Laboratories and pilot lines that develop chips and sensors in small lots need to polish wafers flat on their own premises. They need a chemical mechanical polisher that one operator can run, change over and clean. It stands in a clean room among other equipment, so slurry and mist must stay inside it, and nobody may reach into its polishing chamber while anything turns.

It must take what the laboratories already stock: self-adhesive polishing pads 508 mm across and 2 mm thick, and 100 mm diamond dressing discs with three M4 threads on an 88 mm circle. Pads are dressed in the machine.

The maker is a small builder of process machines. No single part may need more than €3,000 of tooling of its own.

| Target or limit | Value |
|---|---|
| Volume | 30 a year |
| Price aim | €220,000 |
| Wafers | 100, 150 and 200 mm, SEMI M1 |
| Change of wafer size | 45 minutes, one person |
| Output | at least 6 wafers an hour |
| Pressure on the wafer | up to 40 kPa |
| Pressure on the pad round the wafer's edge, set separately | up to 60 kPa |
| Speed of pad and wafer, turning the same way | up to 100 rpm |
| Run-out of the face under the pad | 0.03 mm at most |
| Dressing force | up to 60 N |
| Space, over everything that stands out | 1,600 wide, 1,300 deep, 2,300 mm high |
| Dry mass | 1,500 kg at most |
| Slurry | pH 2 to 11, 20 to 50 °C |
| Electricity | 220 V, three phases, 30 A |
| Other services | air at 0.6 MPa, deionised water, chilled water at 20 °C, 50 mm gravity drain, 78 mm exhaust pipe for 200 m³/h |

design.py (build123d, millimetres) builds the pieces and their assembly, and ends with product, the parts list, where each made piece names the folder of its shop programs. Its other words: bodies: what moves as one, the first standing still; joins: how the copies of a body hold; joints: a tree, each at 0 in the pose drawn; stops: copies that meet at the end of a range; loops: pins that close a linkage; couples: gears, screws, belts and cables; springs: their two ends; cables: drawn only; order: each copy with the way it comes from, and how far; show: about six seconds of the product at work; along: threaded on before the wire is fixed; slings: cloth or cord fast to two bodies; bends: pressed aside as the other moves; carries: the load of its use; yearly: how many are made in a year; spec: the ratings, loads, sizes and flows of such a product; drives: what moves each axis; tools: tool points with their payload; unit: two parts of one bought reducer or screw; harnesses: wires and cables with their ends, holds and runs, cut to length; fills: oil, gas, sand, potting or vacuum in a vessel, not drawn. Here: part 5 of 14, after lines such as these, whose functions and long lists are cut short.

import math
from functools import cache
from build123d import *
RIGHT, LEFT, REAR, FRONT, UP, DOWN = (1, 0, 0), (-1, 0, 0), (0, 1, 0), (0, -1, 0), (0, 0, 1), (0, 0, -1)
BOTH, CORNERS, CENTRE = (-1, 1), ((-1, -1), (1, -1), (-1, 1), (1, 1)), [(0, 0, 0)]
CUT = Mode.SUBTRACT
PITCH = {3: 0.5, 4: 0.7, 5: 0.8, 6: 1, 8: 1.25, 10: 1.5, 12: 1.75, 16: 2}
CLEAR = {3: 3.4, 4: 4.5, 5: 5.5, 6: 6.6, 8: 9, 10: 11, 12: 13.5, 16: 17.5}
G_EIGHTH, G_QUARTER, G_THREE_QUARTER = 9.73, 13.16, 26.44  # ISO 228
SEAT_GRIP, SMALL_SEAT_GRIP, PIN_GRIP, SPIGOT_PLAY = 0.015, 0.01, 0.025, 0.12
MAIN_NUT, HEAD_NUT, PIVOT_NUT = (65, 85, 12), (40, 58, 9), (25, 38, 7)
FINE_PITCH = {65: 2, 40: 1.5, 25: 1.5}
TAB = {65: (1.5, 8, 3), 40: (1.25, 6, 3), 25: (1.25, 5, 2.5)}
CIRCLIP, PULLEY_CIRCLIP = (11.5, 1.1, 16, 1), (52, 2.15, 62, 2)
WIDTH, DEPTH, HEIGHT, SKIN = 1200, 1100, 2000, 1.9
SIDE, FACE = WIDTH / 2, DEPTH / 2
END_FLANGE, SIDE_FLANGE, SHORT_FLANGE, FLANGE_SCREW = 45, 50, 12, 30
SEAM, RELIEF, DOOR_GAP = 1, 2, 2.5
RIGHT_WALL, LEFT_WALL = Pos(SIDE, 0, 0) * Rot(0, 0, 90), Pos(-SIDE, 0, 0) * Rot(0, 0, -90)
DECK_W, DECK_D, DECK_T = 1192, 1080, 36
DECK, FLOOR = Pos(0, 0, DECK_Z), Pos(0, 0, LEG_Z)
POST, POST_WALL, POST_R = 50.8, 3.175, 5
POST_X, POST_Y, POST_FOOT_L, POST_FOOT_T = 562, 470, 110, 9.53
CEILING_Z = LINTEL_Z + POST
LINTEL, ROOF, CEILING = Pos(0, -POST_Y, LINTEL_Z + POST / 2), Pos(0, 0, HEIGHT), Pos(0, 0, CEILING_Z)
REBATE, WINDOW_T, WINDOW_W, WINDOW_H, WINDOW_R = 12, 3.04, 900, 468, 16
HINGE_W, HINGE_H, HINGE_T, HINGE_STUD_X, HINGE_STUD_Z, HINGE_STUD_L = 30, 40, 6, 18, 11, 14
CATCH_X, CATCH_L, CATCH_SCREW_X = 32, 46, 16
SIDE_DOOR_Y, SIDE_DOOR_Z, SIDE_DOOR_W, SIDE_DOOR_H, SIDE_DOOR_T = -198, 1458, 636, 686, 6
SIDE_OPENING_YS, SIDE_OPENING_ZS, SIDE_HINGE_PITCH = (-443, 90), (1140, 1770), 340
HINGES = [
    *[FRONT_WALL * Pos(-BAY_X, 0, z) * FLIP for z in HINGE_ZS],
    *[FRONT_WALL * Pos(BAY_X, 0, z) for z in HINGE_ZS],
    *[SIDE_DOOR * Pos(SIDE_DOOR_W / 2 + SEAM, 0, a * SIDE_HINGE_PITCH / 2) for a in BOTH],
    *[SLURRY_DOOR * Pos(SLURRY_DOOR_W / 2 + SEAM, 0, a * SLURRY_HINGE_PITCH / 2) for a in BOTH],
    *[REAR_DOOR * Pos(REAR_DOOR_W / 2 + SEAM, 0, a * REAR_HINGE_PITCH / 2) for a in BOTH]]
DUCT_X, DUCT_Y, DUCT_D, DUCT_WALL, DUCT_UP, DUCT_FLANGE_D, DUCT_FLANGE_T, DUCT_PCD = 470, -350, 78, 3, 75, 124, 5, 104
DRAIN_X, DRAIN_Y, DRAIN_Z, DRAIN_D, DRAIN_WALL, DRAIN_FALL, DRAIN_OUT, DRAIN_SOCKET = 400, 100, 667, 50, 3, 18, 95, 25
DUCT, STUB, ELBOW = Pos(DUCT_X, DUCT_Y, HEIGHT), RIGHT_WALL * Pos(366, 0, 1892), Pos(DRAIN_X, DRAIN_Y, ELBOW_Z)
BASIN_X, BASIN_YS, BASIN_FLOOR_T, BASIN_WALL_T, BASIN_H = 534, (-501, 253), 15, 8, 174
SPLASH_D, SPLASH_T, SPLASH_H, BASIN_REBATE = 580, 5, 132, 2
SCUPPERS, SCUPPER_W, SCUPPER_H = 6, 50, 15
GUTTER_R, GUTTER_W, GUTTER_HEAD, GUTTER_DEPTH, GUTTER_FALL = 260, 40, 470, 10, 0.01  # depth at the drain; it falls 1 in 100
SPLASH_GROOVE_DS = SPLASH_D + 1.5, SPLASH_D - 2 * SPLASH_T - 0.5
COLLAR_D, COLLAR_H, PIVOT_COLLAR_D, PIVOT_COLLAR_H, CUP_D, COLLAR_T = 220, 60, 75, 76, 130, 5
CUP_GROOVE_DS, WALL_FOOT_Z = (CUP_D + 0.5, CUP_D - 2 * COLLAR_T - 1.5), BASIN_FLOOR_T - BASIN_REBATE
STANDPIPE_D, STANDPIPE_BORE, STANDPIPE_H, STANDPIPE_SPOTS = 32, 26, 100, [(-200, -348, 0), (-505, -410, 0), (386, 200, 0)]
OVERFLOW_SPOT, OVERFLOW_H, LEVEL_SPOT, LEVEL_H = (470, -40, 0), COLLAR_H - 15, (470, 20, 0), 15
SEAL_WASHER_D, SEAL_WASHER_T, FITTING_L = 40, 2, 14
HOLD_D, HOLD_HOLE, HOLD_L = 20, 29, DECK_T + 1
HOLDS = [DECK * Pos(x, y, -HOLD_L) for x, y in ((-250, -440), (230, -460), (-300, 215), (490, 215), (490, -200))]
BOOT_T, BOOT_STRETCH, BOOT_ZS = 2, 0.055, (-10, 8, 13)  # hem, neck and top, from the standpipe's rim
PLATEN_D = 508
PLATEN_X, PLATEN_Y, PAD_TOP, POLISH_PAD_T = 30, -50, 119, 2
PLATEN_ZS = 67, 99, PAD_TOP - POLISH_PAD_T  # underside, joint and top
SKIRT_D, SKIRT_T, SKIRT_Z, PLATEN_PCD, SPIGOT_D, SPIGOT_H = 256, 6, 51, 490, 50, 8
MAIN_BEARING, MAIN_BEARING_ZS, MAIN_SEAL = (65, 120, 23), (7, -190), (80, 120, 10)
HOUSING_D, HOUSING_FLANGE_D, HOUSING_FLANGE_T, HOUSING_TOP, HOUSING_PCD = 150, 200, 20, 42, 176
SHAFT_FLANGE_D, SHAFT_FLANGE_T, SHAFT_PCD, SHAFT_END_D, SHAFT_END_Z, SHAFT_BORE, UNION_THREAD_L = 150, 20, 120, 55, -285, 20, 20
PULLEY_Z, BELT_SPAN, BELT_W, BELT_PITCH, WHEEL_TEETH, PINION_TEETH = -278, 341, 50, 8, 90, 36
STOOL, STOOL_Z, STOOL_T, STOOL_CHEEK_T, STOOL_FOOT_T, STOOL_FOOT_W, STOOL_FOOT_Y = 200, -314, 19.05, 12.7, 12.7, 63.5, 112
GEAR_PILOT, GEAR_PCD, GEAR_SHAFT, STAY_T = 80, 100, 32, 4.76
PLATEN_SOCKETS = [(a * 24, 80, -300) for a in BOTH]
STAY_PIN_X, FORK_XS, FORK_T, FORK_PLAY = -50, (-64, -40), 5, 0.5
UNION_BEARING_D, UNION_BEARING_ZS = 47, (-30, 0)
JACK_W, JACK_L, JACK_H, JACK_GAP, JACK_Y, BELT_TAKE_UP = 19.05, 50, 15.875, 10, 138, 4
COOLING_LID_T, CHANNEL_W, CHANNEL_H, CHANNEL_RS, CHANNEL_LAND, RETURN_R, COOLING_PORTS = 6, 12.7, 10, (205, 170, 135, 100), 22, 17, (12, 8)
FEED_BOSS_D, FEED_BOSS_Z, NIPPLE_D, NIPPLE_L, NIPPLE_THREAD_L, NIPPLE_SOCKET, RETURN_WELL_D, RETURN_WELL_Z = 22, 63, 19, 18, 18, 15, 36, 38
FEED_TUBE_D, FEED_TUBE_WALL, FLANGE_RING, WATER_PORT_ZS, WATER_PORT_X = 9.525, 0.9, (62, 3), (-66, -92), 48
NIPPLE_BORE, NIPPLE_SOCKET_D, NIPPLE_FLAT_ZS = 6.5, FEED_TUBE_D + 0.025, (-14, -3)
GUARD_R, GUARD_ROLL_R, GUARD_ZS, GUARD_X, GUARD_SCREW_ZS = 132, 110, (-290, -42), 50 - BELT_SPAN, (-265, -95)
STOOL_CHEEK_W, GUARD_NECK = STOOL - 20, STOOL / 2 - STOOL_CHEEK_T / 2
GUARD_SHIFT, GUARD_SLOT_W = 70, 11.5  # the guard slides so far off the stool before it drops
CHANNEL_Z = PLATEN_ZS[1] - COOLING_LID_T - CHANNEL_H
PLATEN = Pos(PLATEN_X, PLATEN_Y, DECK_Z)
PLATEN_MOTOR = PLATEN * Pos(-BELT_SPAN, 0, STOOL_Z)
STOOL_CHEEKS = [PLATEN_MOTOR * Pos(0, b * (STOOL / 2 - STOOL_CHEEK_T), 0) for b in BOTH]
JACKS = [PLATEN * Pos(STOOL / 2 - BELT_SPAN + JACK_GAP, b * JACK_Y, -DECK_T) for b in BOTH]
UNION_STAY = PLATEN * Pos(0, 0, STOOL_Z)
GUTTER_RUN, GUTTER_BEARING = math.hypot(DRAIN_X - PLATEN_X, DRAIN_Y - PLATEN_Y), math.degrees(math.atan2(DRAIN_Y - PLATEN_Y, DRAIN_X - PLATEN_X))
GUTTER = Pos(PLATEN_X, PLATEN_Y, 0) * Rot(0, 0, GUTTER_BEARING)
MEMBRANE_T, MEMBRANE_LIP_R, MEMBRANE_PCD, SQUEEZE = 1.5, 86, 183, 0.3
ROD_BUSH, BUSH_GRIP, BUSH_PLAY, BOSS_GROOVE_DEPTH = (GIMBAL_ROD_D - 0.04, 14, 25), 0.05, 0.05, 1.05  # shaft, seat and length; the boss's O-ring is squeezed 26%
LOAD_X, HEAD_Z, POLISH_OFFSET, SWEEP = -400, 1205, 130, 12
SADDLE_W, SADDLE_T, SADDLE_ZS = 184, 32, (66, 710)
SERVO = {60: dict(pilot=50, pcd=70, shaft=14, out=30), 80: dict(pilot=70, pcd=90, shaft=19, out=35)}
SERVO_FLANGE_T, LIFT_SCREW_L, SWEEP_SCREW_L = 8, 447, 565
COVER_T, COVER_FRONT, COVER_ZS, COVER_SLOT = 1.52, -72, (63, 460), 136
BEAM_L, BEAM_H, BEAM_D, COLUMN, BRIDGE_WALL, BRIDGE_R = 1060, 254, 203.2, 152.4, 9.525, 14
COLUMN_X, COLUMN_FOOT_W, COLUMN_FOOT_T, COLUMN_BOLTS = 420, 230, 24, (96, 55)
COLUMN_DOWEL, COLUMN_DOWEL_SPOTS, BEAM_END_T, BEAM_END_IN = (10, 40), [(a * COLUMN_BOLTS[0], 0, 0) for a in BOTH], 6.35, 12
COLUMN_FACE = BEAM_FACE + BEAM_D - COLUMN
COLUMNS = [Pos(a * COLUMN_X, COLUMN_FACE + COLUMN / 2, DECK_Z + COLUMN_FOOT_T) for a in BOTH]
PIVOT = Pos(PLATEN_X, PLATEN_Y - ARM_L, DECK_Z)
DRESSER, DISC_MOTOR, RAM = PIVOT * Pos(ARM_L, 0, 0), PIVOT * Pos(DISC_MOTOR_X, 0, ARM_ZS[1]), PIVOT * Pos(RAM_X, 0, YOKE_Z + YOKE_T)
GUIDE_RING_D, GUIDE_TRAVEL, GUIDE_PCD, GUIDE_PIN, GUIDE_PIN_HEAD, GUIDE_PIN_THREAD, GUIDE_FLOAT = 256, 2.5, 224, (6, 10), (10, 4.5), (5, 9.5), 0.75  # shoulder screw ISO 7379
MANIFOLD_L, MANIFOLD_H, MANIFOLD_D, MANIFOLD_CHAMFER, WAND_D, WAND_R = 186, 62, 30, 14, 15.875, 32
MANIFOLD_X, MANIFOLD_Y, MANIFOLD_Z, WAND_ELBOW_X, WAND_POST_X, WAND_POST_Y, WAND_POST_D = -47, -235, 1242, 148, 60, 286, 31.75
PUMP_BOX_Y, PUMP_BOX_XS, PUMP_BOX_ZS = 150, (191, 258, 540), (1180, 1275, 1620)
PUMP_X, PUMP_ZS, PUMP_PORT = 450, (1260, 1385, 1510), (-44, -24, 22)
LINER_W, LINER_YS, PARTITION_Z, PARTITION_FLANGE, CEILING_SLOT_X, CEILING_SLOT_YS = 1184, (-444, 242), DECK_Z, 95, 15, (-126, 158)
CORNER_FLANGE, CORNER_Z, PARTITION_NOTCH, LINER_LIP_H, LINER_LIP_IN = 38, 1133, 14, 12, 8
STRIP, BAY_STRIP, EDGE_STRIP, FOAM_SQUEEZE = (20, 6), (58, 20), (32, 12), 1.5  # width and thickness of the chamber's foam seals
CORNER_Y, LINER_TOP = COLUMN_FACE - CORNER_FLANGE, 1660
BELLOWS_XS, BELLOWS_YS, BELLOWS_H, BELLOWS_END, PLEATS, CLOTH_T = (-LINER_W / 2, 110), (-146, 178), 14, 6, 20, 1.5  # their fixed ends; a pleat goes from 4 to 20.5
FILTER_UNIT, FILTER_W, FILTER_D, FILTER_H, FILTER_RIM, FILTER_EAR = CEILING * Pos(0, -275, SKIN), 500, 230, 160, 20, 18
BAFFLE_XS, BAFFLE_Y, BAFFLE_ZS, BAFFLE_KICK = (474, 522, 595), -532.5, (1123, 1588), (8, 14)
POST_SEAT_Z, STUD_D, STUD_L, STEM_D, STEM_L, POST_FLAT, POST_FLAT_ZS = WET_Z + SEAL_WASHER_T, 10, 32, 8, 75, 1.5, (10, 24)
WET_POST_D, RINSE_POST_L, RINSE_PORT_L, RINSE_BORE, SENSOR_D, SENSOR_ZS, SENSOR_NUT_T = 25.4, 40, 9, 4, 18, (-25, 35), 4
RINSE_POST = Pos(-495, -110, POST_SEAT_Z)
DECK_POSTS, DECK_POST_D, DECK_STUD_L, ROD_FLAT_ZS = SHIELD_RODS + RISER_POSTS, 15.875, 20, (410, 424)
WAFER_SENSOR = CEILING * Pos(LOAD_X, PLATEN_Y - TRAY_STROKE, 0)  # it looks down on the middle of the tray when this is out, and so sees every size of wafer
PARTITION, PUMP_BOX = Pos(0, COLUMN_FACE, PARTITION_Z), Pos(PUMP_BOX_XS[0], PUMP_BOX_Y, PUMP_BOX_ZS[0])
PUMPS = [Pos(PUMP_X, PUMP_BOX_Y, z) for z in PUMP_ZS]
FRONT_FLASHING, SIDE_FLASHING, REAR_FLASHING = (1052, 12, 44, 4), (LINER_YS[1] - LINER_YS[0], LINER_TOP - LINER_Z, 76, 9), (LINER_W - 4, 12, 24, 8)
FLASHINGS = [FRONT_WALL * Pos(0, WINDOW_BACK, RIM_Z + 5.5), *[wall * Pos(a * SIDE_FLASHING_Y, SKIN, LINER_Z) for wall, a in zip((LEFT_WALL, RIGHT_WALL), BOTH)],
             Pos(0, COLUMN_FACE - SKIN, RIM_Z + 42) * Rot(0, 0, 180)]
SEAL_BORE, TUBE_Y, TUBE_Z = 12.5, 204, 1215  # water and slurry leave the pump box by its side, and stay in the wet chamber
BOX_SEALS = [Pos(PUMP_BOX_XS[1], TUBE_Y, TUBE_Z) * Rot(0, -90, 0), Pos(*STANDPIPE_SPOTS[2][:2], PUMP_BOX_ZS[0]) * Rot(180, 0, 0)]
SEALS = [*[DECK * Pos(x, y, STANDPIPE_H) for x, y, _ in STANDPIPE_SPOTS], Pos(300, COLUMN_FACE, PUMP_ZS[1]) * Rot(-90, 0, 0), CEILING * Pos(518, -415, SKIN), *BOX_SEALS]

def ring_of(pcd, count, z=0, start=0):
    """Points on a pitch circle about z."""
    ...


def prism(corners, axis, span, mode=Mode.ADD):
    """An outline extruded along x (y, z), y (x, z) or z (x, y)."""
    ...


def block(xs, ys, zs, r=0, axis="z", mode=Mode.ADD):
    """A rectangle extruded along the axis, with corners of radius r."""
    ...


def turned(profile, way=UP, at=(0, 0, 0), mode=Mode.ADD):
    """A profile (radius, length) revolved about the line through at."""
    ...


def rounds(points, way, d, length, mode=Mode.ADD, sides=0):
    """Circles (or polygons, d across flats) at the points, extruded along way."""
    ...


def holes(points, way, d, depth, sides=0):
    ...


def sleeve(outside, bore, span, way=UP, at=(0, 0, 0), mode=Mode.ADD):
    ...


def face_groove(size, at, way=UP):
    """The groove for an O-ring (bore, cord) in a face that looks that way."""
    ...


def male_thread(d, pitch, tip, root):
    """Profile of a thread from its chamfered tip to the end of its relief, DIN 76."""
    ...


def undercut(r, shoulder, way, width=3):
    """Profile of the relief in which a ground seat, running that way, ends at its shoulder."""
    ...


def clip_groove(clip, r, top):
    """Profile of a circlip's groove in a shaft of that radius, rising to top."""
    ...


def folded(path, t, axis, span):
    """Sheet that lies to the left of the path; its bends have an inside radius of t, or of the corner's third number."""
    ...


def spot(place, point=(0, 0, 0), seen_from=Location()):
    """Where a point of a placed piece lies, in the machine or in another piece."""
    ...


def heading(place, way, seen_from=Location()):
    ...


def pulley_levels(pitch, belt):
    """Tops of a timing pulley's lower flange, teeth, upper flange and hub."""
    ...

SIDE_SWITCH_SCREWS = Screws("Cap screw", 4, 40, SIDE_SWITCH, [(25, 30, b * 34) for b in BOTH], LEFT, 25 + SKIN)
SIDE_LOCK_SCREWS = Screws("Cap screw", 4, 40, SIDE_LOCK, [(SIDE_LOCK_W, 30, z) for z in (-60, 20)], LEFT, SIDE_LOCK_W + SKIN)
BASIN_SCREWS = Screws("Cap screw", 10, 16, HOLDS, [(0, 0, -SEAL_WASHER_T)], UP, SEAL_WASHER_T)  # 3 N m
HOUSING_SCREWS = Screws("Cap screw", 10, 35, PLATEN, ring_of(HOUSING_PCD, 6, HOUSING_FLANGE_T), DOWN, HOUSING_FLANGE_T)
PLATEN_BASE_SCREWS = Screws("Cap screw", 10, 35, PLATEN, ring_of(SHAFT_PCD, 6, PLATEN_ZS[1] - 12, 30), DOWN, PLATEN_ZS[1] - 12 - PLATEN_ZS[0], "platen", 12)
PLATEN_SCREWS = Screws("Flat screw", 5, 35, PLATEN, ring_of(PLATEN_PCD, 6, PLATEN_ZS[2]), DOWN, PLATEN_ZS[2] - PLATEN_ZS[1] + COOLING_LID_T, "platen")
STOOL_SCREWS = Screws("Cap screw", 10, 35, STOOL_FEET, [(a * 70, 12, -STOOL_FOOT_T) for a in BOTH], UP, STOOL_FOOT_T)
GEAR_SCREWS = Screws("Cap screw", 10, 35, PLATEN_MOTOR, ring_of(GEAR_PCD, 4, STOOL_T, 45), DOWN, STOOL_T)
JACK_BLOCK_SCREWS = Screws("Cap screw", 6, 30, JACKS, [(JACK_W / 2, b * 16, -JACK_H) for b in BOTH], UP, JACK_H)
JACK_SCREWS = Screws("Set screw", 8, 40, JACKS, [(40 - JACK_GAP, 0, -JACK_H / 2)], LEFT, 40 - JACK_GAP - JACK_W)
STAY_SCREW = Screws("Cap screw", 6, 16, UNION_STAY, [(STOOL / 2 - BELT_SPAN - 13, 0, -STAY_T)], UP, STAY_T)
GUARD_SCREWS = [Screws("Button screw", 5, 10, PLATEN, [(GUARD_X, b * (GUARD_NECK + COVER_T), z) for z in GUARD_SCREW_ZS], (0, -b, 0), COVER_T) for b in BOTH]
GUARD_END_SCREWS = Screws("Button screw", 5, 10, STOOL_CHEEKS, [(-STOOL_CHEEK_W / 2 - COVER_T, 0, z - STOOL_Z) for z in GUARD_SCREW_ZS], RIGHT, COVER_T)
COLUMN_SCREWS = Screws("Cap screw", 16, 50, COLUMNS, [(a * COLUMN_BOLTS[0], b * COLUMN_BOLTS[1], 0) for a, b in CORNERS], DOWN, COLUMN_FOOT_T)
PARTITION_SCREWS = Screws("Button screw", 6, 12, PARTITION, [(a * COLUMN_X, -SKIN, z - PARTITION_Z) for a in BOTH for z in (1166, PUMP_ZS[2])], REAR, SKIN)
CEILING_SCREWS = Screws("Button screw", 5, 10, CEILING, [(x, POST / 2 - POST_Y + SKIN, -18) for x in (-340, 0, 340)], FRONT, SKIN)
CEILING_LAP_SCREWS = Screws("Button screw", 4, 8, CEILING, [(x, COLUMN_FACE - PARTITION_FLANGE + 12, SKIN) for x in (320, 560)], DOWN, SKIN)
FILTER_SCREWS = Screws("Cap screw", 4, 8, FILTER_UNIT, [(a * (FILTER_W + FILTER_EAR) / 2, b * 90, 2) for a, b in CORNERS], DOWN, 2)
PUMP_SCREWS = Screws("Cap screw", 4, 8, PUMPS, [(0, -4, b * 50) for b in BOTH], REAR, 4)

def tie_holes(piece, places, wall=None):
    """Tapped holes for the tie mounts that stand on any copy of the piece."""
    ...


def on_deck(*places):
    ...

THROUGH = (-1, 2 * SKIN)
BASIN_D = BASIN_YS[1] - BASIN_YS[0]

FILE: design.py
BASIN_INSIDE = (BASIN_WALL_T - BASIN_X, BASIN_X - BASIN_WALL_T), (BASIN_YS[0] + BASIN_WALL_T, BASIN_YS[1] - BASIN_WALL_T)
BASIN_GROOVES = [(spot(place, seen_from=DECK), ds) for place, ds in ((PLATEN, SPLASH_GROOVE_DS), (DRESSER, CUP_GROOVE_DS))]


def gutter_room():
    """It runs along x from under the tray, both ways round the platen's rim, and on to the drain."""
    with BuildPart() as room:
        with BuildSketch():
            Circle(GUTTER_R + GUTTER_W / 2)
            with Locations(((GUTTER_RUN - GUTTER_HEAD) / 2, 0)):
                SlotCenterToCenter(GUTTER_RUN + GUTTER_HEAD, GUTTER_W)
            Circle(GUTTER_R - GUTTER_W / 2, mode=CUT)
        extrude(amount=BASIN_FLOOR_T)
        split(bisect_by=Plane((GUTTER_RUN, 0, BASIN_FLOOR_T - GUTTER_DEPTH), z_dir=(GUTTER_FALL, 0, 1)))
    return room.part


def make_basin_floor():
    gutter = GUTTER * gutter_room()
    with BuildPart() as part:
        block(2 * BASIN_X, BASIN_YS, (0, WALL_FOOT_Z))
        block(*BASIN_INSIDE, (WALL_FOOT_Z, BASIN_FLOOR_T))  # the walls stand in the rebate round it
        add(gutter, mode=CUT)
        for place, d in ((PLATEN, COLLAR_D), (PIVOT, PIVOT_COLLAR_D), (ELBOW, DRAIN_D)):
            holes([(*spot(place)[:2], 0)], UP, d + 0.2, BASIN_FLOOR_T)
        holes([*STANDPIPE_SPOTS, OVERFLOW_SPOT, *on_deck(*DECK_POSTS)], UP, STANDPIPE_D + 0.2, BASIN_FLOOR_T)
        holes(on_deck(*HOLDS), UP, HOLD_D + 0.2, BASIN_FLOOR_T)
        holes([spot(DRESSER, seen_from=DECK), LEVEL_SPOT], UP, G_EIGHTH, BASIN_FLOOR_T)  # G1/8, for the rinse cup's feed and the level switch
        for centre, ds in BASIN_GROOVES:
            sleeve(*ds, (WALL_FOOT_Z, BASIN_FLOOR_T), UP, centre, CUT)
        holes(on_deck(RINSE_POST), UP, STUD_D, BASIN_FLOOR_T)  # M10
    return part.part


def make_basin_end_wall():
    with BuildPart() as part:
        block(2 * BASIN_X, (0, BASIN_WALL_T - BASIN_REBATE), (WALL_FOOT_Z, BASIN_H))
        block(BASIN_INSIDE[0], (0, BASIN_WALL_T), (WALL_FOOT_Z, BASIN_H))  # a side wall stands in the rebate at each end
    return part.part


def make_basin_side_wall():
    with BuildPart() as part:
        block(BASIN_WALL_T, BASIN_D - 2 * (BASIN_WALL_T - BASIN_REBATE), (WALL_FOOT_Z, BASIN_H))
    return part.part


def make_platen_collar():
    with BuildPart() as part:
        sleeve(COLLAR_D, COLLAR_D - 2 * COLLAR_T, (0, COLLAR_H))
    return part.part


def make_pivot_collar():
    with BuildPart() as part:
        sleeve(PIVOT_COLLAR_D, PIVOT_COLLAR_D - 2 * COLLAR_T, (0, PIVOT_COLLAR_H))
    return part.part


def make_standpipe():
    with BuildPart() as part:
        sleeve(STANDPIPE_D, STANDPIPE_BORE, (0, STANDPIPE_H))
    return part.part


def make_basin_stub():
    """Welded into the floor, it hangs loose in the deck; a washer under the deck holds it down and lets it slide."""
    with BuildPart() as part:
        rounds(CENTRE, UP, HOLD_D, HOLD_L + BASIN_FLOOR_T)
        BASIN_SCREWS.tap(HOLDS[0], [0])
    return part.part


def make_post_boot():
    """It shuts a standpipe round a post that stands in the deck, 5 clear of the pipe. Drawn free: both its cuffs are stretched on."""
    (cuff, grip), t, (hem, neck, top) = [round(d / 2 * (1 - BOOT_STRETCH), 1) for d in (STANDPIPE_D, DECK_POST_D)], BOOT_T, BOOT_ZS
    with BuildPart() as part:
        turned([(cuff, hem), (cuff + t, hem), (cuff + t, t), (grip + t, neck + t), (grip + t, top), (grip, top), (grip, neck), (cuff, 0)])
    return part.part


def make_line_seal():
    """A split plug for a standpipe or a hole in sheet. Its gel lining closes round and between the lines, and grips them."""
    r = STANDPIPE_BORE / 2 + 2 * SQUEEZE
    with BuildPart() as part:
        turned([(0, -12), (r, -12, -1), (r, 0), (STANDPIPE_D / 2, 0), (STANDPIPE_D / 2, 3, -1), (0, 3)])
        holes([(0, 0, 3)], DOWN, SEAL_BORE, 15)
    return part.part


def make_level_switch():
    """When its tip is under water, the rinse valves shut and the pumps stop."""
    with BuildPart() as part:
        rounds(CENTRE, DOWN, G_EIGHTH, 10)
        rounds(CENTRE, UP, 14, 7, sides=6)
        turned([(0, 7), (4, 7), (4, LEVEL_H - 4), (0, LEVEL_H)])
    return part.part


def make_sealing_washer():
    with BuildPart() as part:
        sleeve(SEAL_WASHER_D, STUD_D + 0.5, (-SEAL_WASHER_T, 0))
    return part.part

def make_rinse_cup():
    with BuildPart() as part:
        sleeve(CUP_D, CUP_D - 2 * COLLAR_T, (WALL_FOOT_Z, SPLASH_H))
    return part.part


def make_splash_ring():
    with BuildPart() as part:
        sleeve(SPLASH_D, SPLASH_D - 2 * SPLASH_T, (WALL_FOOT_Z, SPLASH_H))
        with Locations((0, 0, BASIN_FLOOR_T)), PolarLocations(SPLASH_D / 2, SCUPPERS, GUTTER_BEARING):
            Box(40, SCUPPER_W, 2 * SCUPPER_H, mode=CUT)  # spent slurry leaves by these
    return part.part


def make_partition():
    """It walls off the mains bay. Its foot is bedded on the deck in sealant, and its side flanges carry the corner seals."""
    w, low, top, gap = LINER_W / 2, CORNER_Z - PARTITION_Z, CEILING_Z - PARTITION_Z, 2 * SKIN + SEAM
    with BuildPart() as part:
        folded([(0, 0), (0, top), (-PARTITION_FLANGE, top)], SKIN, "x", LINER_W)
        for a in BOTH:
            block((a * (w - gap), a * SIDE), (-SKIN, 0), (low - RELIEF, top - gap), mode=CUT)
            block((a * (SIDE - SIDE_FLANGE - RELIEF), a * SIDE), (-SKIN, 0), (0, PARTITION_NOTCH), mode=CUT)  # passes the hood's foot
        folded([(w, -CORNER_FLANGE), (w, 0), (-w, 0), (-w, -CORNER_FLANGE)], SKIN, "z", (low, top - gap - RELIEF))
        holes([(WAND_POST_X, 0, MANIFOLD_Z - PARTITION_Z)], FRONT, WAND_D + 1, SKIN)
        holes([spot(SEALS[3], seen_from=PARTITION)], FRONT, STANDPIPE_BORE, SKIN)
        PARTITION_SCREWS.clear(PARTITION)
        CEILING_LAP_SCREWS.clinch(PARTITION)
    return part.part


def make_partition_seal():
    """Foam behind the partition's edge, from the deck up; hood and foot squeeze its overhang by a quarter. Free, it is 2 wider than drawn."""
    (w, t), step, toe = BAY_STRIP, 2 * SKIN - FOAM_SQUEEZE, -SIDE_FLANGE - SEAM
    with BuildPart() as part:
        prism([(-w, 0), (toe, 0), (toe, step), (0, step), (0, CEILING_Z - PARTITION_Z), (-w, CEILING_Z - PARTITION_Z)], "y", t)
    return part.part


def make_corner_seal():
    """The liner squeezes it by 30%."""
    with BuildPart() as part:
        block((0, STRIP[1]), STRIP[0], (CORNER_Z, CEILING_Z + SKIN))
    return part.part


def make_left_ceiling_seal():
    """It lies on the liner, and presses on the ceiling's edge and the bellows' end."""
    (w, t), face = STRIP, 2 * SKIN - SIDE
    with BuildPart() as part:
        block((face, face + t), (LINER_YS[0], CORNER_Y), (LINER_TOP - w, LINER_TOP))
    return part.part


def make_right_ceiling_seal():
    """It overhangs the ceiling's edge, and is trimmed so that side door, hood and liner each squeeze the overhang by about a quarter."""
    (w, t), (front, jamb), rear, lap = EDGE_STRIP, [y + a * 3 for y, a in zip(SIDE_OPENING_YS, (1, -1))], LINER_YS[1], spot(HINGES[5])[1] + HINGE_W
    door, hood, lining = SIDE + 2 * FOAM_SQUEEZE, SIDE - SKIN + FOAM_SQUEEZE, SIDE - 2 * SKIN + FOAM_SQUEEZE
    with BuildPart() as part:
        prism([(door - w, front), (door, front), (door, jamb), (hood, jamb), (hood, lap), (lining, lap), (lining, rear), (door - w, rear)], "z", (SKIN, SKIN + t))
    return part.part


def flashing(length, upstand, reach, fall):
    folded([(0, upstand), (0, 0), (reach, -fall)], SKIN, "x", length)


def slope(reach, fall):
    return Rot(-math.degrees(math.atan2(fall, reach)), 0, 0)


def make_front_flashing():
    with BuildPart() as part:
        flashing(*FRONT_FLASHING)
        block(2 * CATCH_X + CATCH_L + 2 * RELIEF, (0, 2 * SKIN + SEAM), 3 * FRONT_FLASHING[1], mode=CUT)  # clears the magnet catches
    return part.part


def liner(rear):
    """It lines the hood from the ceiling down, and its foot leads over the basin's rim. A lip at the foot's rear end (-1 or 1) lies under the rear flashing."""
    length, _, reach, fall = SIDE_FLASHING
    end, run = length / 2, math.hypot(reach, fall)
    with BuildPart(mode=Mode.PRIVATE) as relief:
        block((rear * (end - 2 * SKIN - SEAM), rear * length), (LINER_LIP_IN - RELIEF, 2 * run), THROUGH)
    with BuildPart(mode=Mode.PRIVATE) as lip:
        folded([(rear * (end - 10), 0), (rear * end, 0), (rear * end, LINER_LIP_H)][::rear], SKIN, "y", (LINER_LIP_IN, run))
    flashing(*SIDE_FLASHING)
    add(slope(reach, fall) * relief.part, mode=CUT)
    add(slope(reach, fall) * lip.part)


def make_left_liner():
    with BuildPart() as part:
        liner(-1)
    return part.part


def make_right_liner():
    edge, _, sill = spot(RIGHT_WALL, (SIDE_OPENING_YS[1], 0, SIDE_OPENING_ZS[0]), FLASHINGS[2])
    with BuildPart() as part:
        liner(1)
        block((-DEPTH, edge), THROUGH, (sill, HEIGHT), WINDOW_R, "y", CUT)
        for hinge in HINGES[4:6]:
            x, _, z = spot(hinge, seen_from=FLASHINGS[2])
            block((0, x + HINGE_W), THROUGH, (z - 28, z + 38), 4, "y", CUT)
    return part.part


def corner_baffle():
    """It keeps the spray from the post and the corner behind it, and drips on the flashings."""
    (tip, web, wall), foot, (out, rise), back = BAFFLE_XS, BAFFLE_ZS[0], BAFFLE_KICK, POST / 2 - POST_Y
    folded([(tip, BAFFLE_Y), (web, BAFFLE_Y), (web, back), (wall, back)], SKIN, "z", BAFFLE_ZS)
    block((web + 12, wall), (back, back + SKIN), (foot, foot + rise + 5), mode=CUT)
    folded([(back, foot + rise + 5), (back, foot + rise), (back + out, foot)], SKIN, "x", (web + 12 + RELIEF, wall))


def make_right_baffle():
    with BuildPart() as part:
        corner_baffle()
        for screws in (SIDE_SWITCH_SCREWS, SIDE_LOCK_SCREWS):
            screws.clear(Location())
    return part.part


def make_left_baffle():
    with BuildPart() as part:
        corner_baffle()
        mirror(about=Plane.YZ, mode=Mode.REPLACE)
    return part.part


def make_drip_lip():
    """It throws what runs down the side door inside the liner."""
    (front, rear), z = SIDE_OPENING_YS, SIDE_OPENING_ZS[0] + 4
    with BuildPart() as part:
        prism([(0, z + 22), (0, z + 8), (3, z + 8), (11, z), (12, z + 1), (2, z + 14)], "x", (front + 10, rear - 10))
    return part.part


def make_rear_flashing():
    """Its ends are seal-welded to the partition's side flanges; a notch at each end clears their bends."""
    _, upstand, reach, fall = REAR_FLASHING
    with BuildPart() as notches:
        for a in BOTH:
            block((a * (LINER_W / 2 - 2 * SKIN), a * SIDE), (-upstand, 2 * SKIN + SEAM), 3 * upstand)
    with BuildPart() as part:
        flashing(*REAR_FLASHING)
        add(slope(reach, fall) * notches.part, mode=CUT)
    return part.part


def make_ceiling():
    front, hinge = POST / 2 - POST_Y, SIDE_DOOR_Y + SIDE_DOOR_W / 2 + SEAM
    y, reach = spot(FILTER_UNIT)[1], FILTER_D / 2 - FILTER_RIM
    with BuildPart() as part:
        folded([(LINER_YS[1], SKIN), (front, SKIN), (front, -30)], SKIN, "x", LINER_W)
        block((-WIDTH, CEILING_SLOT_X), CEILING_SLOT_YS, THROUGH, 4, mode=CUT)
        block((-WIDTH, 12 - POST_X), (front, front + 2 * SKIN + SEAM), 2 * POST, mode=CUT)  # clears the bearer
        block(FILTER_W - 2 * FILTER_RIM, (y - reach, y + reach), THROUGH, 10, mode=CUT)
        holes([spot(WAFER_SENSOR, seen_from=CEILING)], UP, SENSOR_D + 0.5, SKIN)
        holes([spot(SEALS[4], seen_from=CEILING)], DOWN, STANDPIPE_BORE, SKIN)
        FILTER_SCREWS.clinch(CEILING)
        holes([(DUCT_X, DUCT_Y, 0)], UP, DUCT_D + 1, SKIN)
        block((LINER_W / 2 - 6, WIDTH), (hinge - 2 * HINGE_STUD_X, hinge + 2 * HINGE_STUD_X), THROUGH, 3, mode=CUT)  # passes a hinge's studs when the hood is lifted off
        for screws in (CEILING_SCREWS, CEILING_LAP_SCREWS):
            screws.clear(CEILING)
    return part.part


def make_bellows(a):
    """It shuts the ceiling's slot to the left (-1) or right (1) of the head cover; a skirt closes the pleats along each edge."""
    (start, end), (front, rear), t = sorted((BELLOWS_XS[(a + 1) // 2], LOAD_X + a * (SADDLE_W / 2 + COVER_T))), BELLOWS_YS, CLOTH_T
    step = (end - start - 2 * BELLOWS_END) / (2 * PLEATS)
    pleats = [(start + BELLOWS_END + k * step, 2 if k % 2 else BELLOWS_H) for k in range(2 * PLEATS + 1)]
    with BuildPart() as part:
        prism([(start, 0), (start, BELLOWS_H), *pleats, (end, BELLOWS_H), (end, 0)], "y", BELLOWS_YS)
        prism([(pleats[0][0], 0), *[(x, z - t) for x, z in pleats], (pleats[-1][0], 0)], "y", (front + t, rear - t), CUT)
    return part.part


def make_filter_unit():
    """It blows 150 m3/h down into the chamber, from which the exhaust draws 170, so that no mist leaves by a gap."""
    with BuildPart() as part:
        block(FILTER_W, FILTER_D, (0, FILTER_H), 3)
        block(FILTER_W + 2 * FILTER_EAR, FILTER_D, (0, 2), 3)
        block(FILTER_W - 2 * FILTER_RIM, FILTER_D - 2 * FILTER_RIM, (0, 5), mode=CUT)
        sleeve(170, 70, (FILTER_H - 20, FILTER_H), mode=CUT)  # the fan's inlet
        FILTER_SCREWS.clear(FILTER_UNIT)
    return part.part


BOX_STEP_X, BOX_W = [x - PUMP_BOX_XS[0] for x in PUMP_BOX_XS[1:]]
BOX_STEP_Z, BOX_H = [z - PUMP_BOX_ZS[0] for z in PUMP_BOX_ZS[1:]]
BOX_YS = SKIN, COLUMN_FACE - SKIN - PUMP_BOX_Y


def make_pump_box_face():
    with BuildPart() as part:
        prism([(0, BOX_H, 4), (0, BOX_STEP_Z, 4), (BOX_STEP_X, BOX_STEP_Z, 2), (BOX_STEP_X, 0, 4), (BOX_W, 0), (BOX_W, BOX_H, 4)], "y", (0, SKIN))
        for pump in PUMPS:
            x, _, z = spot(pump, seen_from=PUMP_BOX)
            block((x - 38, x + 38), THROUGH, (z - 32, z + 32), 4, "y", CUT)
            block((x - 72, x - 56), THROUGH, (z - 32, z + 32), 8, "y", CUT)  # for its two tubes
        PUMP_SCREWS.clinch(PUMP_BOX)
    return part.part


def make_pump_box_step():
    with BuildPart() as part:
        folded([(0, BOX_H - SKIN), (0, BOX_STEP_Z), (BOX_STEP_X, BOX_STEP_Z), (BOX_STEP_X, 0), (BOX_W - SKIN, 0)], SKIN, "y", BOX_YS)
        for seal in BOX_SEALS:
            holes([spot(seal, seen_from=PUMP_BOX)], heading(seal, DOWN), STANDPIPE_BORE, SKIN)
        holes([spot(BOX_SEALS[1], (40, 0, 0), PUMP_BOX)], UP, 8, SKIN)  # drain
    return part.part


def make_pump_box_side():
    with BuildPart() as part:
        folded([(BOX_W, 0), (BOX_W, BOX_H), (0, BOX_H)], SKIN, "y", BOX_YS)
    return part.part


def make_slurry_pump():
    with BuildPart() as part:
        block(84, (-4, 0), 112, 6, "y")
        block(57, (0, 76), 57, 5, "y")
        prism([(-36, -36), (36, -36, 30), (36, 36, 30), (-36, 36)], "y", (-44, -4))
        rounds([(*PUMP_PORT[:2], b * PUMP_PORT[2]) for b in BOTH], RIGHT, 8, 16)
        PUMP_SCREWS.clear(PUMPS[0], [0])
    return part.part


# ---------------------------------------------------------------- bearings, pulleys and motors

def seats(size):
    """A bearing's seat on its shaft, its bore in the housing, and its width."""
    return size[0] + (SEAT_GRIP if size[0] > 18 else SMALL_SEAT_GRIP), size[1] - SEAT_GRIP, size[2]


def race_split(size):
    return size[0] + 0.32 * (size[1] - size[0])


@cache
def make_inner_ring(size):
    (bore, _, width), split = size, race_split(size) / 2
    with BuildPart() as part:
        turned([(bore / 2, 0, width / 16), (split, 0), (split, width), (bore / 2, width, width / 16)])
    return part.part


@cache
def make_outer_ring(size):
    (_, outside, width), split = size, race_split(size) / 2 + 0.05
    with BuildPart() as part:
        turned([(split, 0), (outside / 2, 0, width / 16), (outside / 2, width, width / 16), (split, width)])
    return part.part


def make_lip_seal(size):
    bore, outside, width = size
    with BuildPart() as part:
        turned([(outside / 2, 0), (outside / 2, width), (bore / 2 + 2, width), (bore / 2, 3), (bore / 2, 2), (bore / 2 + 2, 2), (bore / 2 + 4, width - 2), (outside / 2 - 2, width - 2), (outside / 2 - 2, 0)])
    return part.part


def make_o_ring(size):
    with BuildPart() as part:
        Torus(sum(size) / 2, size[1] / 2)
    return part.part


def make_bush(size):
    """Drawn free: pressing closes its bore by the grip, and leaves the running play."""
    shaft, seat, length = size
    bore, r = shaft + BUSH_PLAY + BUSH_GRIP, (seat + BUSH_GRIP) / 2
    with BuildPart() as part:
        turned([(bore / 2, 0, -0.3), (r, 0, -0.3), (r, length, -0.3), (bore / 2, length, -0.3)])
    return part.part


def make_locknut(d, outside, width):
    """DIN 981; it bears with its face at z = 0."""
    with BuildPart() as part:
        turned([(d / 2, 0), (d / 2 + 3, 0), (outside / 2, 2), (outside / 2, width), (d / 2, width)])
        with PolarLocations(outside / 2, 4):
            Box(5, 6, 3 * width, mode=CUT)
    return part.part


def make_tab_washer(d, outside, width):
    """Its inner tab lies in the shaft's slot, and an outer one is bent into the locknut."""
    (t, tab, slot), r, rim = TAB[d], d / 2, outside / 2
    with BuildPart() as part:
        turned([(r + 0.05, 0), (r + 3, 0), (rim, 2), (rim, 2 + t), (r + 3, t), (r + 0.05, t)])
        block((-r - 1, slot - 0.5 - r), tab - 0.2, (0, t))
        block((rim - t - 1, rim - 1), 5, (2.5, t + width - 1))
    return part.part


def tab_slot(d, zs):
    """The slot along a locknut's thread for its washer."""
    _, width, depth = TAB[d]
    block((-d, depth - d / 2), width, zs, width / 2, "x", CUT)


def tip_radius(teeth, pitch):
    return teeth * pitch / (2 * math.pi) - {8: 0.69, 5: 0.57}[pitch]


KEYS = {SHAFT_END_D: (16, 10, 6), GEAR_SHAFT: (10, 8, 5)}  # DIN 6885: width, height, depth in the shaft
KEY_ZS = 6, 56


def key_shape(shaft, z=0, mode=Mode.ADD):
    w, h, sunk = KEYS[shaft]
    block((sunk - shaft / 2 - h, sunk - shaft / 2), w, (z + KEY_ZS[0], z + KEY_ZS[1]), w / 2, "x", mode)


def make_key(shaft):
    with BuildPart() as part:
        key_shape(shaft)
    return part.part


@cache
def make_pulley(teeth, pitch, belt, bore):
    """A flanged pulley for a curvilinear belt, ISO 13050."""
    r, (low, high, top, hub), (screw, wall) = tip_radius(teeth, pitch), pulley_levels(pitch, belt), {8: (8, 16), 5: (4, 5)}[pitch]
    with BuildPart() as part:
        with BuildSketch(Plane.XY.offset(low)):
            Circle(r)
            with PolarLocations(r - 0.11 * pitch, teeth):
                Circle(0.32 * pitch, mode=CUT)
        extrude(amount=high - low)
        for span in ((0, low), (high, top)):
            sleeve(2 * r + pitch, 0, span)
        sleeve(bore + 2 * wall, 0, (top, hub))
        holes(CENTRE, UP, bore, hub)
        holes([(0, 0, (top + hub) / 2)], RIGHT, screw, bore / 2 + wall)
        if bore in KEYS:
            w, h, sunk = KEYS[bore]
            block((sunk - bore / 2 - h - 0.2, 0), w, (0, hub), mode=CUT)
    return part.part


def make_belt(teeth, other_teeth, pitch, width, span):
    """The belt's back, lying on the tips of a pulley at the origin and of one at -span."""
    low, high = pulley_levels(pitch, width)[:2]
    with BuildPart() as part:
        for grow, mode in ((0.3 * pitch, Mode.ADD), (0, CUT)):
            a, b = tip_radius(teeth, pitch) + grow, tip_radius(other_teeth, pitch) + grow
            s = (a - b) / span
            c = math.sqrt(1 - s * s)
            with BuildSketch(Plane.XY.offset((low + high - width) / 2)):
                with BuildLine():
                    ThreePointArc((-a * s, -a * c), (a, 0), (-a * s, a * c))
                    Line((-a * s, a * c), (-span - b * s, b * c))
                    ThreePointArc((-span - b * s, b * c), (-span - b, 0), (-span - b * s, -b * c))
                    Line((-span - b * s, -b * c), (-a * s, -a * c))
                make_face()
            extrude(amount=width, mode=mode)
    return part.part


def make_servo_case(frame, length):
    """A servo with its flange on z = 0 and its shaft toward -z."""
    size, h = SERVO[frame], frame / 2
    with BuildPart() as part:
        block(frame, frame, (0, length), 4)
        for a, b in CORNERS:
            block((a * (size["pcd"] / 2 / math.sqrt(2) - 6), a * h), (b * (size["pcd"] / 2 / math.sqrt(2) - 6), b * h), (SERVO_FLANGE_T, length), mode=CUT)
        rounds(CENTRE, DOWN, size["pilot"], 3)
        block((h, h + 14), 24, (length - 60, length - 10), 3, "x")
        holes([(0, 0, -3)], UP, size["shaft"] + 0.1, 53)
        holes(ring_of(size["pcd"], 4, 0, 45), UP, CLEAR[5], SERVO_FLANGE_T)
    return part.part


def make_servo_shaft(frame):
    with BuildPart() as part:
        sleeve(SERVO[frame]["shaft"], 0, (-SERVO[frame]["out"], 49.9))
    return part.part


def make_coupling(outside, length, lower_bore, upper_bore):
    with BuildPart() as part:
        sleeve(outside, lower_bore, (0, length / 2))
        sleeve(outside, upper_bore, (length / 2, length))
        sleeve(outside + 2, outside - 4, (0.42 * length, 0.58 * length), mode=CUT)
    return part.part


# ---------------------------------------------------------------- platen

def make_platen_housing():
    (_, seat, width), (upper, lower), r, rim = seats(MAIN_BEARING), MAIN_BEARING_ZS, HOUSING_D / 2 - 0.02, HOUSING_FLANGE_D / 2
    with BuildPart() as part:
        turned([(seat / 2, lower, -1.5), (r - 1, lower, -2), (r - 1, -DECK_T - 3), (r, -DECK_T), *undercut(r, 0, 1), (rim, 0, -1), (rim, HOUSING_FLANGE_T, -1), (r - 3, HOUSING_FLANGE_T, 2), (r - 3, HOUSING_TOP, -1),
                (seat / 2, HOUSING_TOP, -1.5), (seat / 2, upper), (seat / 2 - 6, upper), (seat / 2 - 6, lower + width), (seat / 2, lower + width)])
        HOUSING_SCREWS.clear(PLATEN)
    return part.part


PULLEY_SHOULDER_Z = PULLEY_Z + pulley_levels(BELT_PITCH, BELT_W)[3]
MAIN_SLOT_ZS = PULLEY_SHOULDER_Z - 5, MAIN_BEARING_ZS[1] + 5


def make_platen_spindle():
    (seat, _, width), (upper, lower), top, nut = seats(MAIN_BEARING), MAIN_BEARING_ZS, PLATEN_ZS[0], MAIN_NUT[0]
    r, end, neck, rim, spigot = seat / 2, SHAFT_END_D / 2 - 0.01, MAIN_SEAL[0] / 2, SHAFT_FLANGE_D / 2, (SPIGOT_D - SPIGOT_PLAY) / 2
    with BuildPart() as part:
        turned([(0, SHAFT_END_Z), (end, SHAFT_END_Z, -1), *clip_groove(PULLEY_CIRCLIP, end, PULLEY_Z), (end, PULLEY_SHOULDER_Z),
                *male_thread(nut, FINE_PITCH[nut], PULLEY_SHOULDER_Z, lower + 2), (r, lower + 2), (r, lower + width + 3), (r - 0.5, lower + width + 5),
                (r - 0.5, upper - 5), (r, upper - 3), *undercut(r, upper + width, 1), (neck, upper + width, -1.5), (neck, top - SHAFT_FLANGE_T, 3), (rim, top - SHAFT_FLANGE_T, -1), (rim, top, -1),
                (spigot, top), (spigot, top + SPIGOT_H - 1, -1), (0, top + SPIGOT_H - 1)])
        sleeve(SHAFT_BORE, 0, (SHAFT_END_Z, top + SPIGOT_H), mode=CUT)
        sleeve(RETURN_WELL_D, 0, (RETURN_WELL_Z, top + SPIGOT_H), mode=CUT)
        for d, depth in ((G_THREE_QUARTER, UNION_THREAD_L), (24.5, UNION_THREAD_L + 4)):  # G3/4 for the water union
            holes([(0, 0, SHAFT_END_Z)], UP, d, depth)
        key_shape(SHAFT_END_D, PULLEY_Z, CUT)
        tab_slot(nut, MAIN_SLOT_ZS)
        PLATEN_BASE_SCREWS.tap(PLATEN, wall=SHAFT_FLANGE_T)
    return part.part


def channel_line():
    """The cooling channel's middle: out along +x, to and fro round each circle in turn, and back along -x."""
    def beside(r, side):
        return math.sqrt(r * r - CHANNEL_LAND ** 2), side * CHANNEL_LAND

    a, b, c, d = CHANNEL_RS
    with BuildLine() as centre:
        Line((0, 0), (a, 0))
        ThreePointArc((a, 0), (-a, 0), beside(a, -1))
        for outer, inner, side in ((a, b, -1), (b, c, 1)):
            Line(beside(outer, side), beside(inner, side))
            ThreePointArc(beside(inner, side), (-inner, 0), beside(inner, -side))
        Line(beside(c, -1), beside(d, -1))
        ThreePointArc(beside(d, -1), (0, -d), (-d, 0))
        Line((-d, 0), (-RETURN_R, 0))
    return centre.wire()


def platen_base_blank():
    under, top, r = PLATEN_ZS[0], CHANNEL_Z + CHANNEL_H, SKIRT_D / 2
    with BuildPart() as part:
        turned([(0, FEED_BOSS_Z), (FEED_BOSS_D / 2, FEED_BOSS_Z), (FEED_BOSS_D / 2, under + SPIGOT_H + 2), (SPIGOT_D / 2, under + SPIGOT_H + 2), (SPIGOT_D / 2, under, -1), (r - SKIRT_T, under), (r - SKIRT_T, SKIRT_Z), (r, SKIRT_Z, -1), (r, under), (PLATEN_D / 2, under, -1), (PLATEN_D / 2, top), (0, top)])
        face_groove(FLANGE_RING, (0, 0, under), DOWN)
    return part.part


def make_platen_base():
    blank, channel = platen_base_blank(), Pos(0, 0, CHANNEL_Z) * Face(channel_line().offset_2d(CHANNEL_W / 2))
    with BuildPart() as part:
        add(blank)
        extrude(channel, amount=CHANNEL_H, dir=UP, mode=CUT)
        for x, d in zip((0, -RETURN_R), COOLING_PORTS):
            holes([(x, 0, 0)], UP, d, CHANNEL_Z)  # the middle one is M12, for the tube's nipple
        PLATEN_BASE_SCREWS.clear(PLATEN)
        PLATEN_SCREWS.tap(PLATEN)
    return part.part


def make_cooling_lid():
    under, top = CHANNEL_Z + CHANNEL_H, PLATEN_ZS[1]
    with BuildPart() as part:
        turned([(0, under), (PLATEN_D / 2, under), (PLATEN_D / 2, top), (SPIGOT_D / 2 - 0.02, top), (SPIGOT_D / 2 - 0.02, top + 2, -0.5), (0, top + 2)])
        for screws in (PLATEN_BASE_SCREWS, PLATEN_SCREWS):
            screws.clear(PLATEN)
    return part.part


def make_coolant_tube():
    """Water rises in it, and falls round it in the spindle's bore."""
    with BuildPart() as part:
        sleeve(FEED_TUBE_D, FEED_TUBE_D - 2 * FEED_TUBE_WALL, (STOOL_Z + WATER_PORT_ZS[1] + 8, FEED_BOSS_Z - NIPPLE_L + NIPPLE_SOCKET))
    return part.part

def make_tube_nipple():
    """The coolant tube is welded into its socket; its shoulder sets it square to the platen's boss."""
    d, r = COOLING_PORTS[0], NIPPLE_D / 2
    with BuildPart() as part:
        turned([(0, NIPPLE_THREAD_L), *male_thread(d, PITCH[d], NIPPLE_THREAD_L, 0), (r, 0, -0.5), (r, -NIPPLE_L, -3), (0, -NIPPLE_L)])
        holes([(0, 0, -NIPPLE_L)], UP, NIPPLE_BORE, NIPPLE_L + NIPPLE_THREAD_L)
        holes([(0, 0, -NIPPLE_L)], UP, NIPPLE_SOCKET_D, NIPPLE_SOCKET)
        for a in BOTH:
            block((a * (r - POST_FLAT), a * NIPPLE_D), NIPPLE_D, NIPPLE_FLAT_ZS, mode=CUT)
    return part.part


def make_platen():
    under, top, r = PLATEN_ZS[1], PLATEN_ZS[2], PLATEN_D / 2
    with BuildPart() as part:
        turned([(0, under + 2.5), (SPIGOT_D / 2, under + 2.5), (SPIGOT_D / 2, under, -0.5), (r, under, -0.5), (r, top, -0.5), (0, top)])
        PLATEN_SCREWS.clear(PLATEN)
        holes(ring_of(PLATEN_PCD, 2, top, 30), DOWN, 6, top - under)  # M6, to jack it off and lift it by
    return part.part


def make_polishing_pad():
    grooves = [p for r in range(240, 10, -12) for p in ((r + 1, POLISH_PAD_T), (r + 1, POLISH_PAD_T - 0.6), (r, POLISH_PAD_T - 0.6), (r, POLISH_PAD_T))]
    with BuildPart() as part:
        turned([(0, 0), (PLATEN_D / 2, 0), (PLATEN_D / 2, POLISH_PAD_T), *grooves, (0, POLISH_PAD_T)])
    return part.part


def make_stool_plate():
    with BuildPart() as part:
        block(STOOL, STOOL, (0, STOOL_T))
        holes(CENTRE, UP, GEAR_PILOT, STOOL_T)
        GEAR_SCREWS.clear(PLATEN_MOTOR)
        STAY_SCREW.tap(PLATEN_MOTOR, wall=STOOL_T)
    return part.part


def make_stool_cheek():
    with BuildPart() as part:
        block(STOOL_CHEEK_W, STOOL_CHEEK_T, (STOOL_T, -STOOL_Z - DECK_T - STOOL_FOOT_T))
        GUARD_SCREWS[0].tap(STOOL_CHEEKS[0], wall=STOOL_CHEEK_T)
        GUARD_END_SCREWS.tap(STOOL_CHEEKS[0], [0])
        tie_holes("Stool cheek", STOOL_CHEEKS, STOOL_CHEEK_T)
    return part.part


def make_stool_foot():
    with BuildPart() as part:
        block(STOOL, STOOL_FOOT_W, (-STOOL_FOOT_T, 0))
        with BuildSketch() as slots:  # the belt is tensioned in these
            with Locations(*[p[:2] for p in STOOL_SCREWS.points]):
                SlotOverall(31, CLEAR[10])
        extrude(slots.sketch, amount=-STOOL_FOOT_T, mode=CUT)
    return part.part


def make_jack_block():
    """Its screw pushes the stool away from the platen until the belt is taut, and a nut locks it."""
    with BuildPart() as part:
        block((0, JACK_W), JACK_L, (-JACK_H, 0))
        JACK_BLOCK_SCREWS.clear(JACKS[0], [0])
        JACK_SCREWS.tap(JACKS[0], [0], JACK_W)
    return part.part


def guard_outline(start, grow=0):
    """From the stool round the platen's pulley and back."""
    neck, r = GUARD_NECK + grow, GUARD_R + grow
    side = [(start, neck), (GUARD_X + 65, neck), (GUARD_X + 65 + r - neck, r), (r, r, GUARD_ROLL_R + grow)]
    return side + [(x, -y, *roll) for x, y, *roll in side[::-1]]


def make_belt_guard():
    with BuildPart() as part:
        folded(guard_outline(GUARD_X - 15), COVER_T, "z", GUARD_ZS)
        block((-BELT_SPAN, STOOL / 2 + 3 - BELT_SPAN), STOOL, (-DECK_T - STOOL_FOOT_T - 3, 0), mode=CUT)
        for screws in GUARD_SCREWS:
            screws.clear(PLATEN)
    return part.part


def make_guard_floor():
    with BuildPart() as part:
        prism(guard_outline(STOOL_CHEEK_W / 2 + 2 - BELT_SPAN, 2 * COVER_T), "z", (GUARD_ZS[0] - COVER_T, GUARD_ZS[0]))
        holes([(0, 0, GUARD_ZS[0])], DOWN, 48, COVER_T)
        block((-GUARD_SHIFT - GUARD_SLOT_W, 0), GUARD_SLOT_W, (GUARD_ZS[0] - COVER_T, GUARD_ZS[0]), GUARD_SLOT_W / 2, mode=CUT)  # passes the coolant tube
    return part.part


def make_guard_end():
    foot, shoulder, top, neck = GUARD_ZS[0] - STOOL_Z, -STOOL_Z - DECK_T - STOOL_FOOT_T - 5, GUARD_ZS[1] - STOOL_Z, STOOL_FOOT_Y - STOOL_FOOT_W / 2 - 5
    side = [(GUARD_NECK, foot, 5), (GUARD_NECK, shoulder, 5), (neck, shoulder, 2), (neck, top, 5)]
    with BuildPart() as part:
        prism(side + [(-y, z, r) for y, z, r in side[::-1]], "x", (-STOOL_CHEEK_W / 2 - COVER_T, -STOOL_CHEEK_W / 2))
        GUARD_END_SCREWS.clear(PLATEN_MOTOR)
    return part.part


def make_platen_motor_case():
    with BuildPart() as part:
        turned([(0, 4), (GEAR_PILOT / 2 - 0.02, 4), (GEAR_PILOT / 2 - 0.02, 0), (60, 0), (60, -105), (0, -105)])
        block(130, 130, (-345, -105), 14)
        rounds([(0, 0, -345)], DOWN, 96, 35)
        rounds(PLATEN_SOCKETS, FRONT, 26, 20)  # M23 sockets for power and encoder
        holes([(0, 0, 4)], DOWN, GEAR_SHAFT + 0.1, 74)
        GEAR_SCREWS.tap(PLATEN_MOTOR)
    return part.part


def make_platen_motor_shaft():
    with BuildPart() as part:
        sleeve(GEAR_SHAFT, 0, (-69.9, 107))
        key_shape(GEAR_SHAFT, PULLEY_Z - STOOL_Z, CUT)
    return part.part


def make_water_union_rotor():
    with BuildPart() as part:
        sleeve(G_THREE_QUARTER, 0, (0, 16))
        rounds(CENTRE, DOWN, 36, 14, sides=6)
        rounds(CENTRE, DOWN, 30, 85)
        sleeve(UNION_BEARING_D, 0, UNION_BEARING_ZS, at=spot(UNION_STAY, seen_from=PLATEN * Pos(0, 0, SHAFT_END_Z)))  # its two ball bearings
        holes([(0, 0, 16)], DOWN, 17, 101)
    return part.part


def make_water_union_case():
    """It rides on its rotor. Its fork lies loose round the stay's pin, which only keeps it from turning."""
    (tip, root), z, slot = FORK_XS, -STAY_T - GUIDE_PIN[1] / 2, GUIDE_PIN[0] + 2 * FORK_PLAY
    with BuildPart() as part:
        sleeve(64, 0, (-105, 10))
        block((tip, -20), 24, (z - FORK_T / 2, z + FORK_T / 2), 4)
        block((tip - slot, root), slot, (z - FORK_T / 2, z + FORK_T / 2), slot / 2, mode=CUT)
        holes([(0, 0, 10)], DOWN, 30.1, 66.1)
        sleeve(UNION_BEARING_D + 0.04, 0, UNION_BEARING_ZS, mode=CUT)
        rounds([(WATER_PORT_X, 0, z) for z in WATER_PORT_ZS], LEFT, 20, 28)
        holes([(0, 0, z) for z in WATER_PORT_ZS], RIGHT, 8, WATER_PORT_X)  # the bore of its hose tails
        for d, z in zip((17, FEED_TUBE_D + 0.05), WATER_PORT_ZS):
            holes(CENTRE, DOWN, d, 6 - z)
    return part.part


def make_union_stay():
    with BuildPart() as part:
        block((STOOL / 2 - BELT_SPAN - 26, FORK_XS[1]), 25, (-STAY_T, 0), 5)
        with BuildSketch() as slot:
            with Locations(STAY_SCREW.points[0][:2]):
                SlotCenterToCenter(2 * BELT_TAKE_UP, CLEAR[STAY_SCREW.d])
        extrude(slot.sketch, amount=-STAY_T, mode=CUT)
        holes([(STAY_PIN_X, 0, 0)], DOWN, GUIDE_PIN_THREAD[0], STAY_T)
    return part.part


# ---------------------------------------------------------------- bridge and slides

def make_column_foot():
    with BuildPart() as part:
        block(COLUMN_FOOT_W, (-COLUMN / 2, COLUMN / 2 + 12), (-COLUMN_FOOT_T, 0), 5)
        holes(CENTRE, DOWN, 40, COLUMN_FOOT_T)  # weld vent
        COLUMN_SCREWS.clear(COLUMNS[0], [0])
        holes(COLUMN_DOWEL_SPOTS, DOWN, COLUMN_DOWEL[0] + 0.01, COLUMN_FOOT_T)
    return part.part
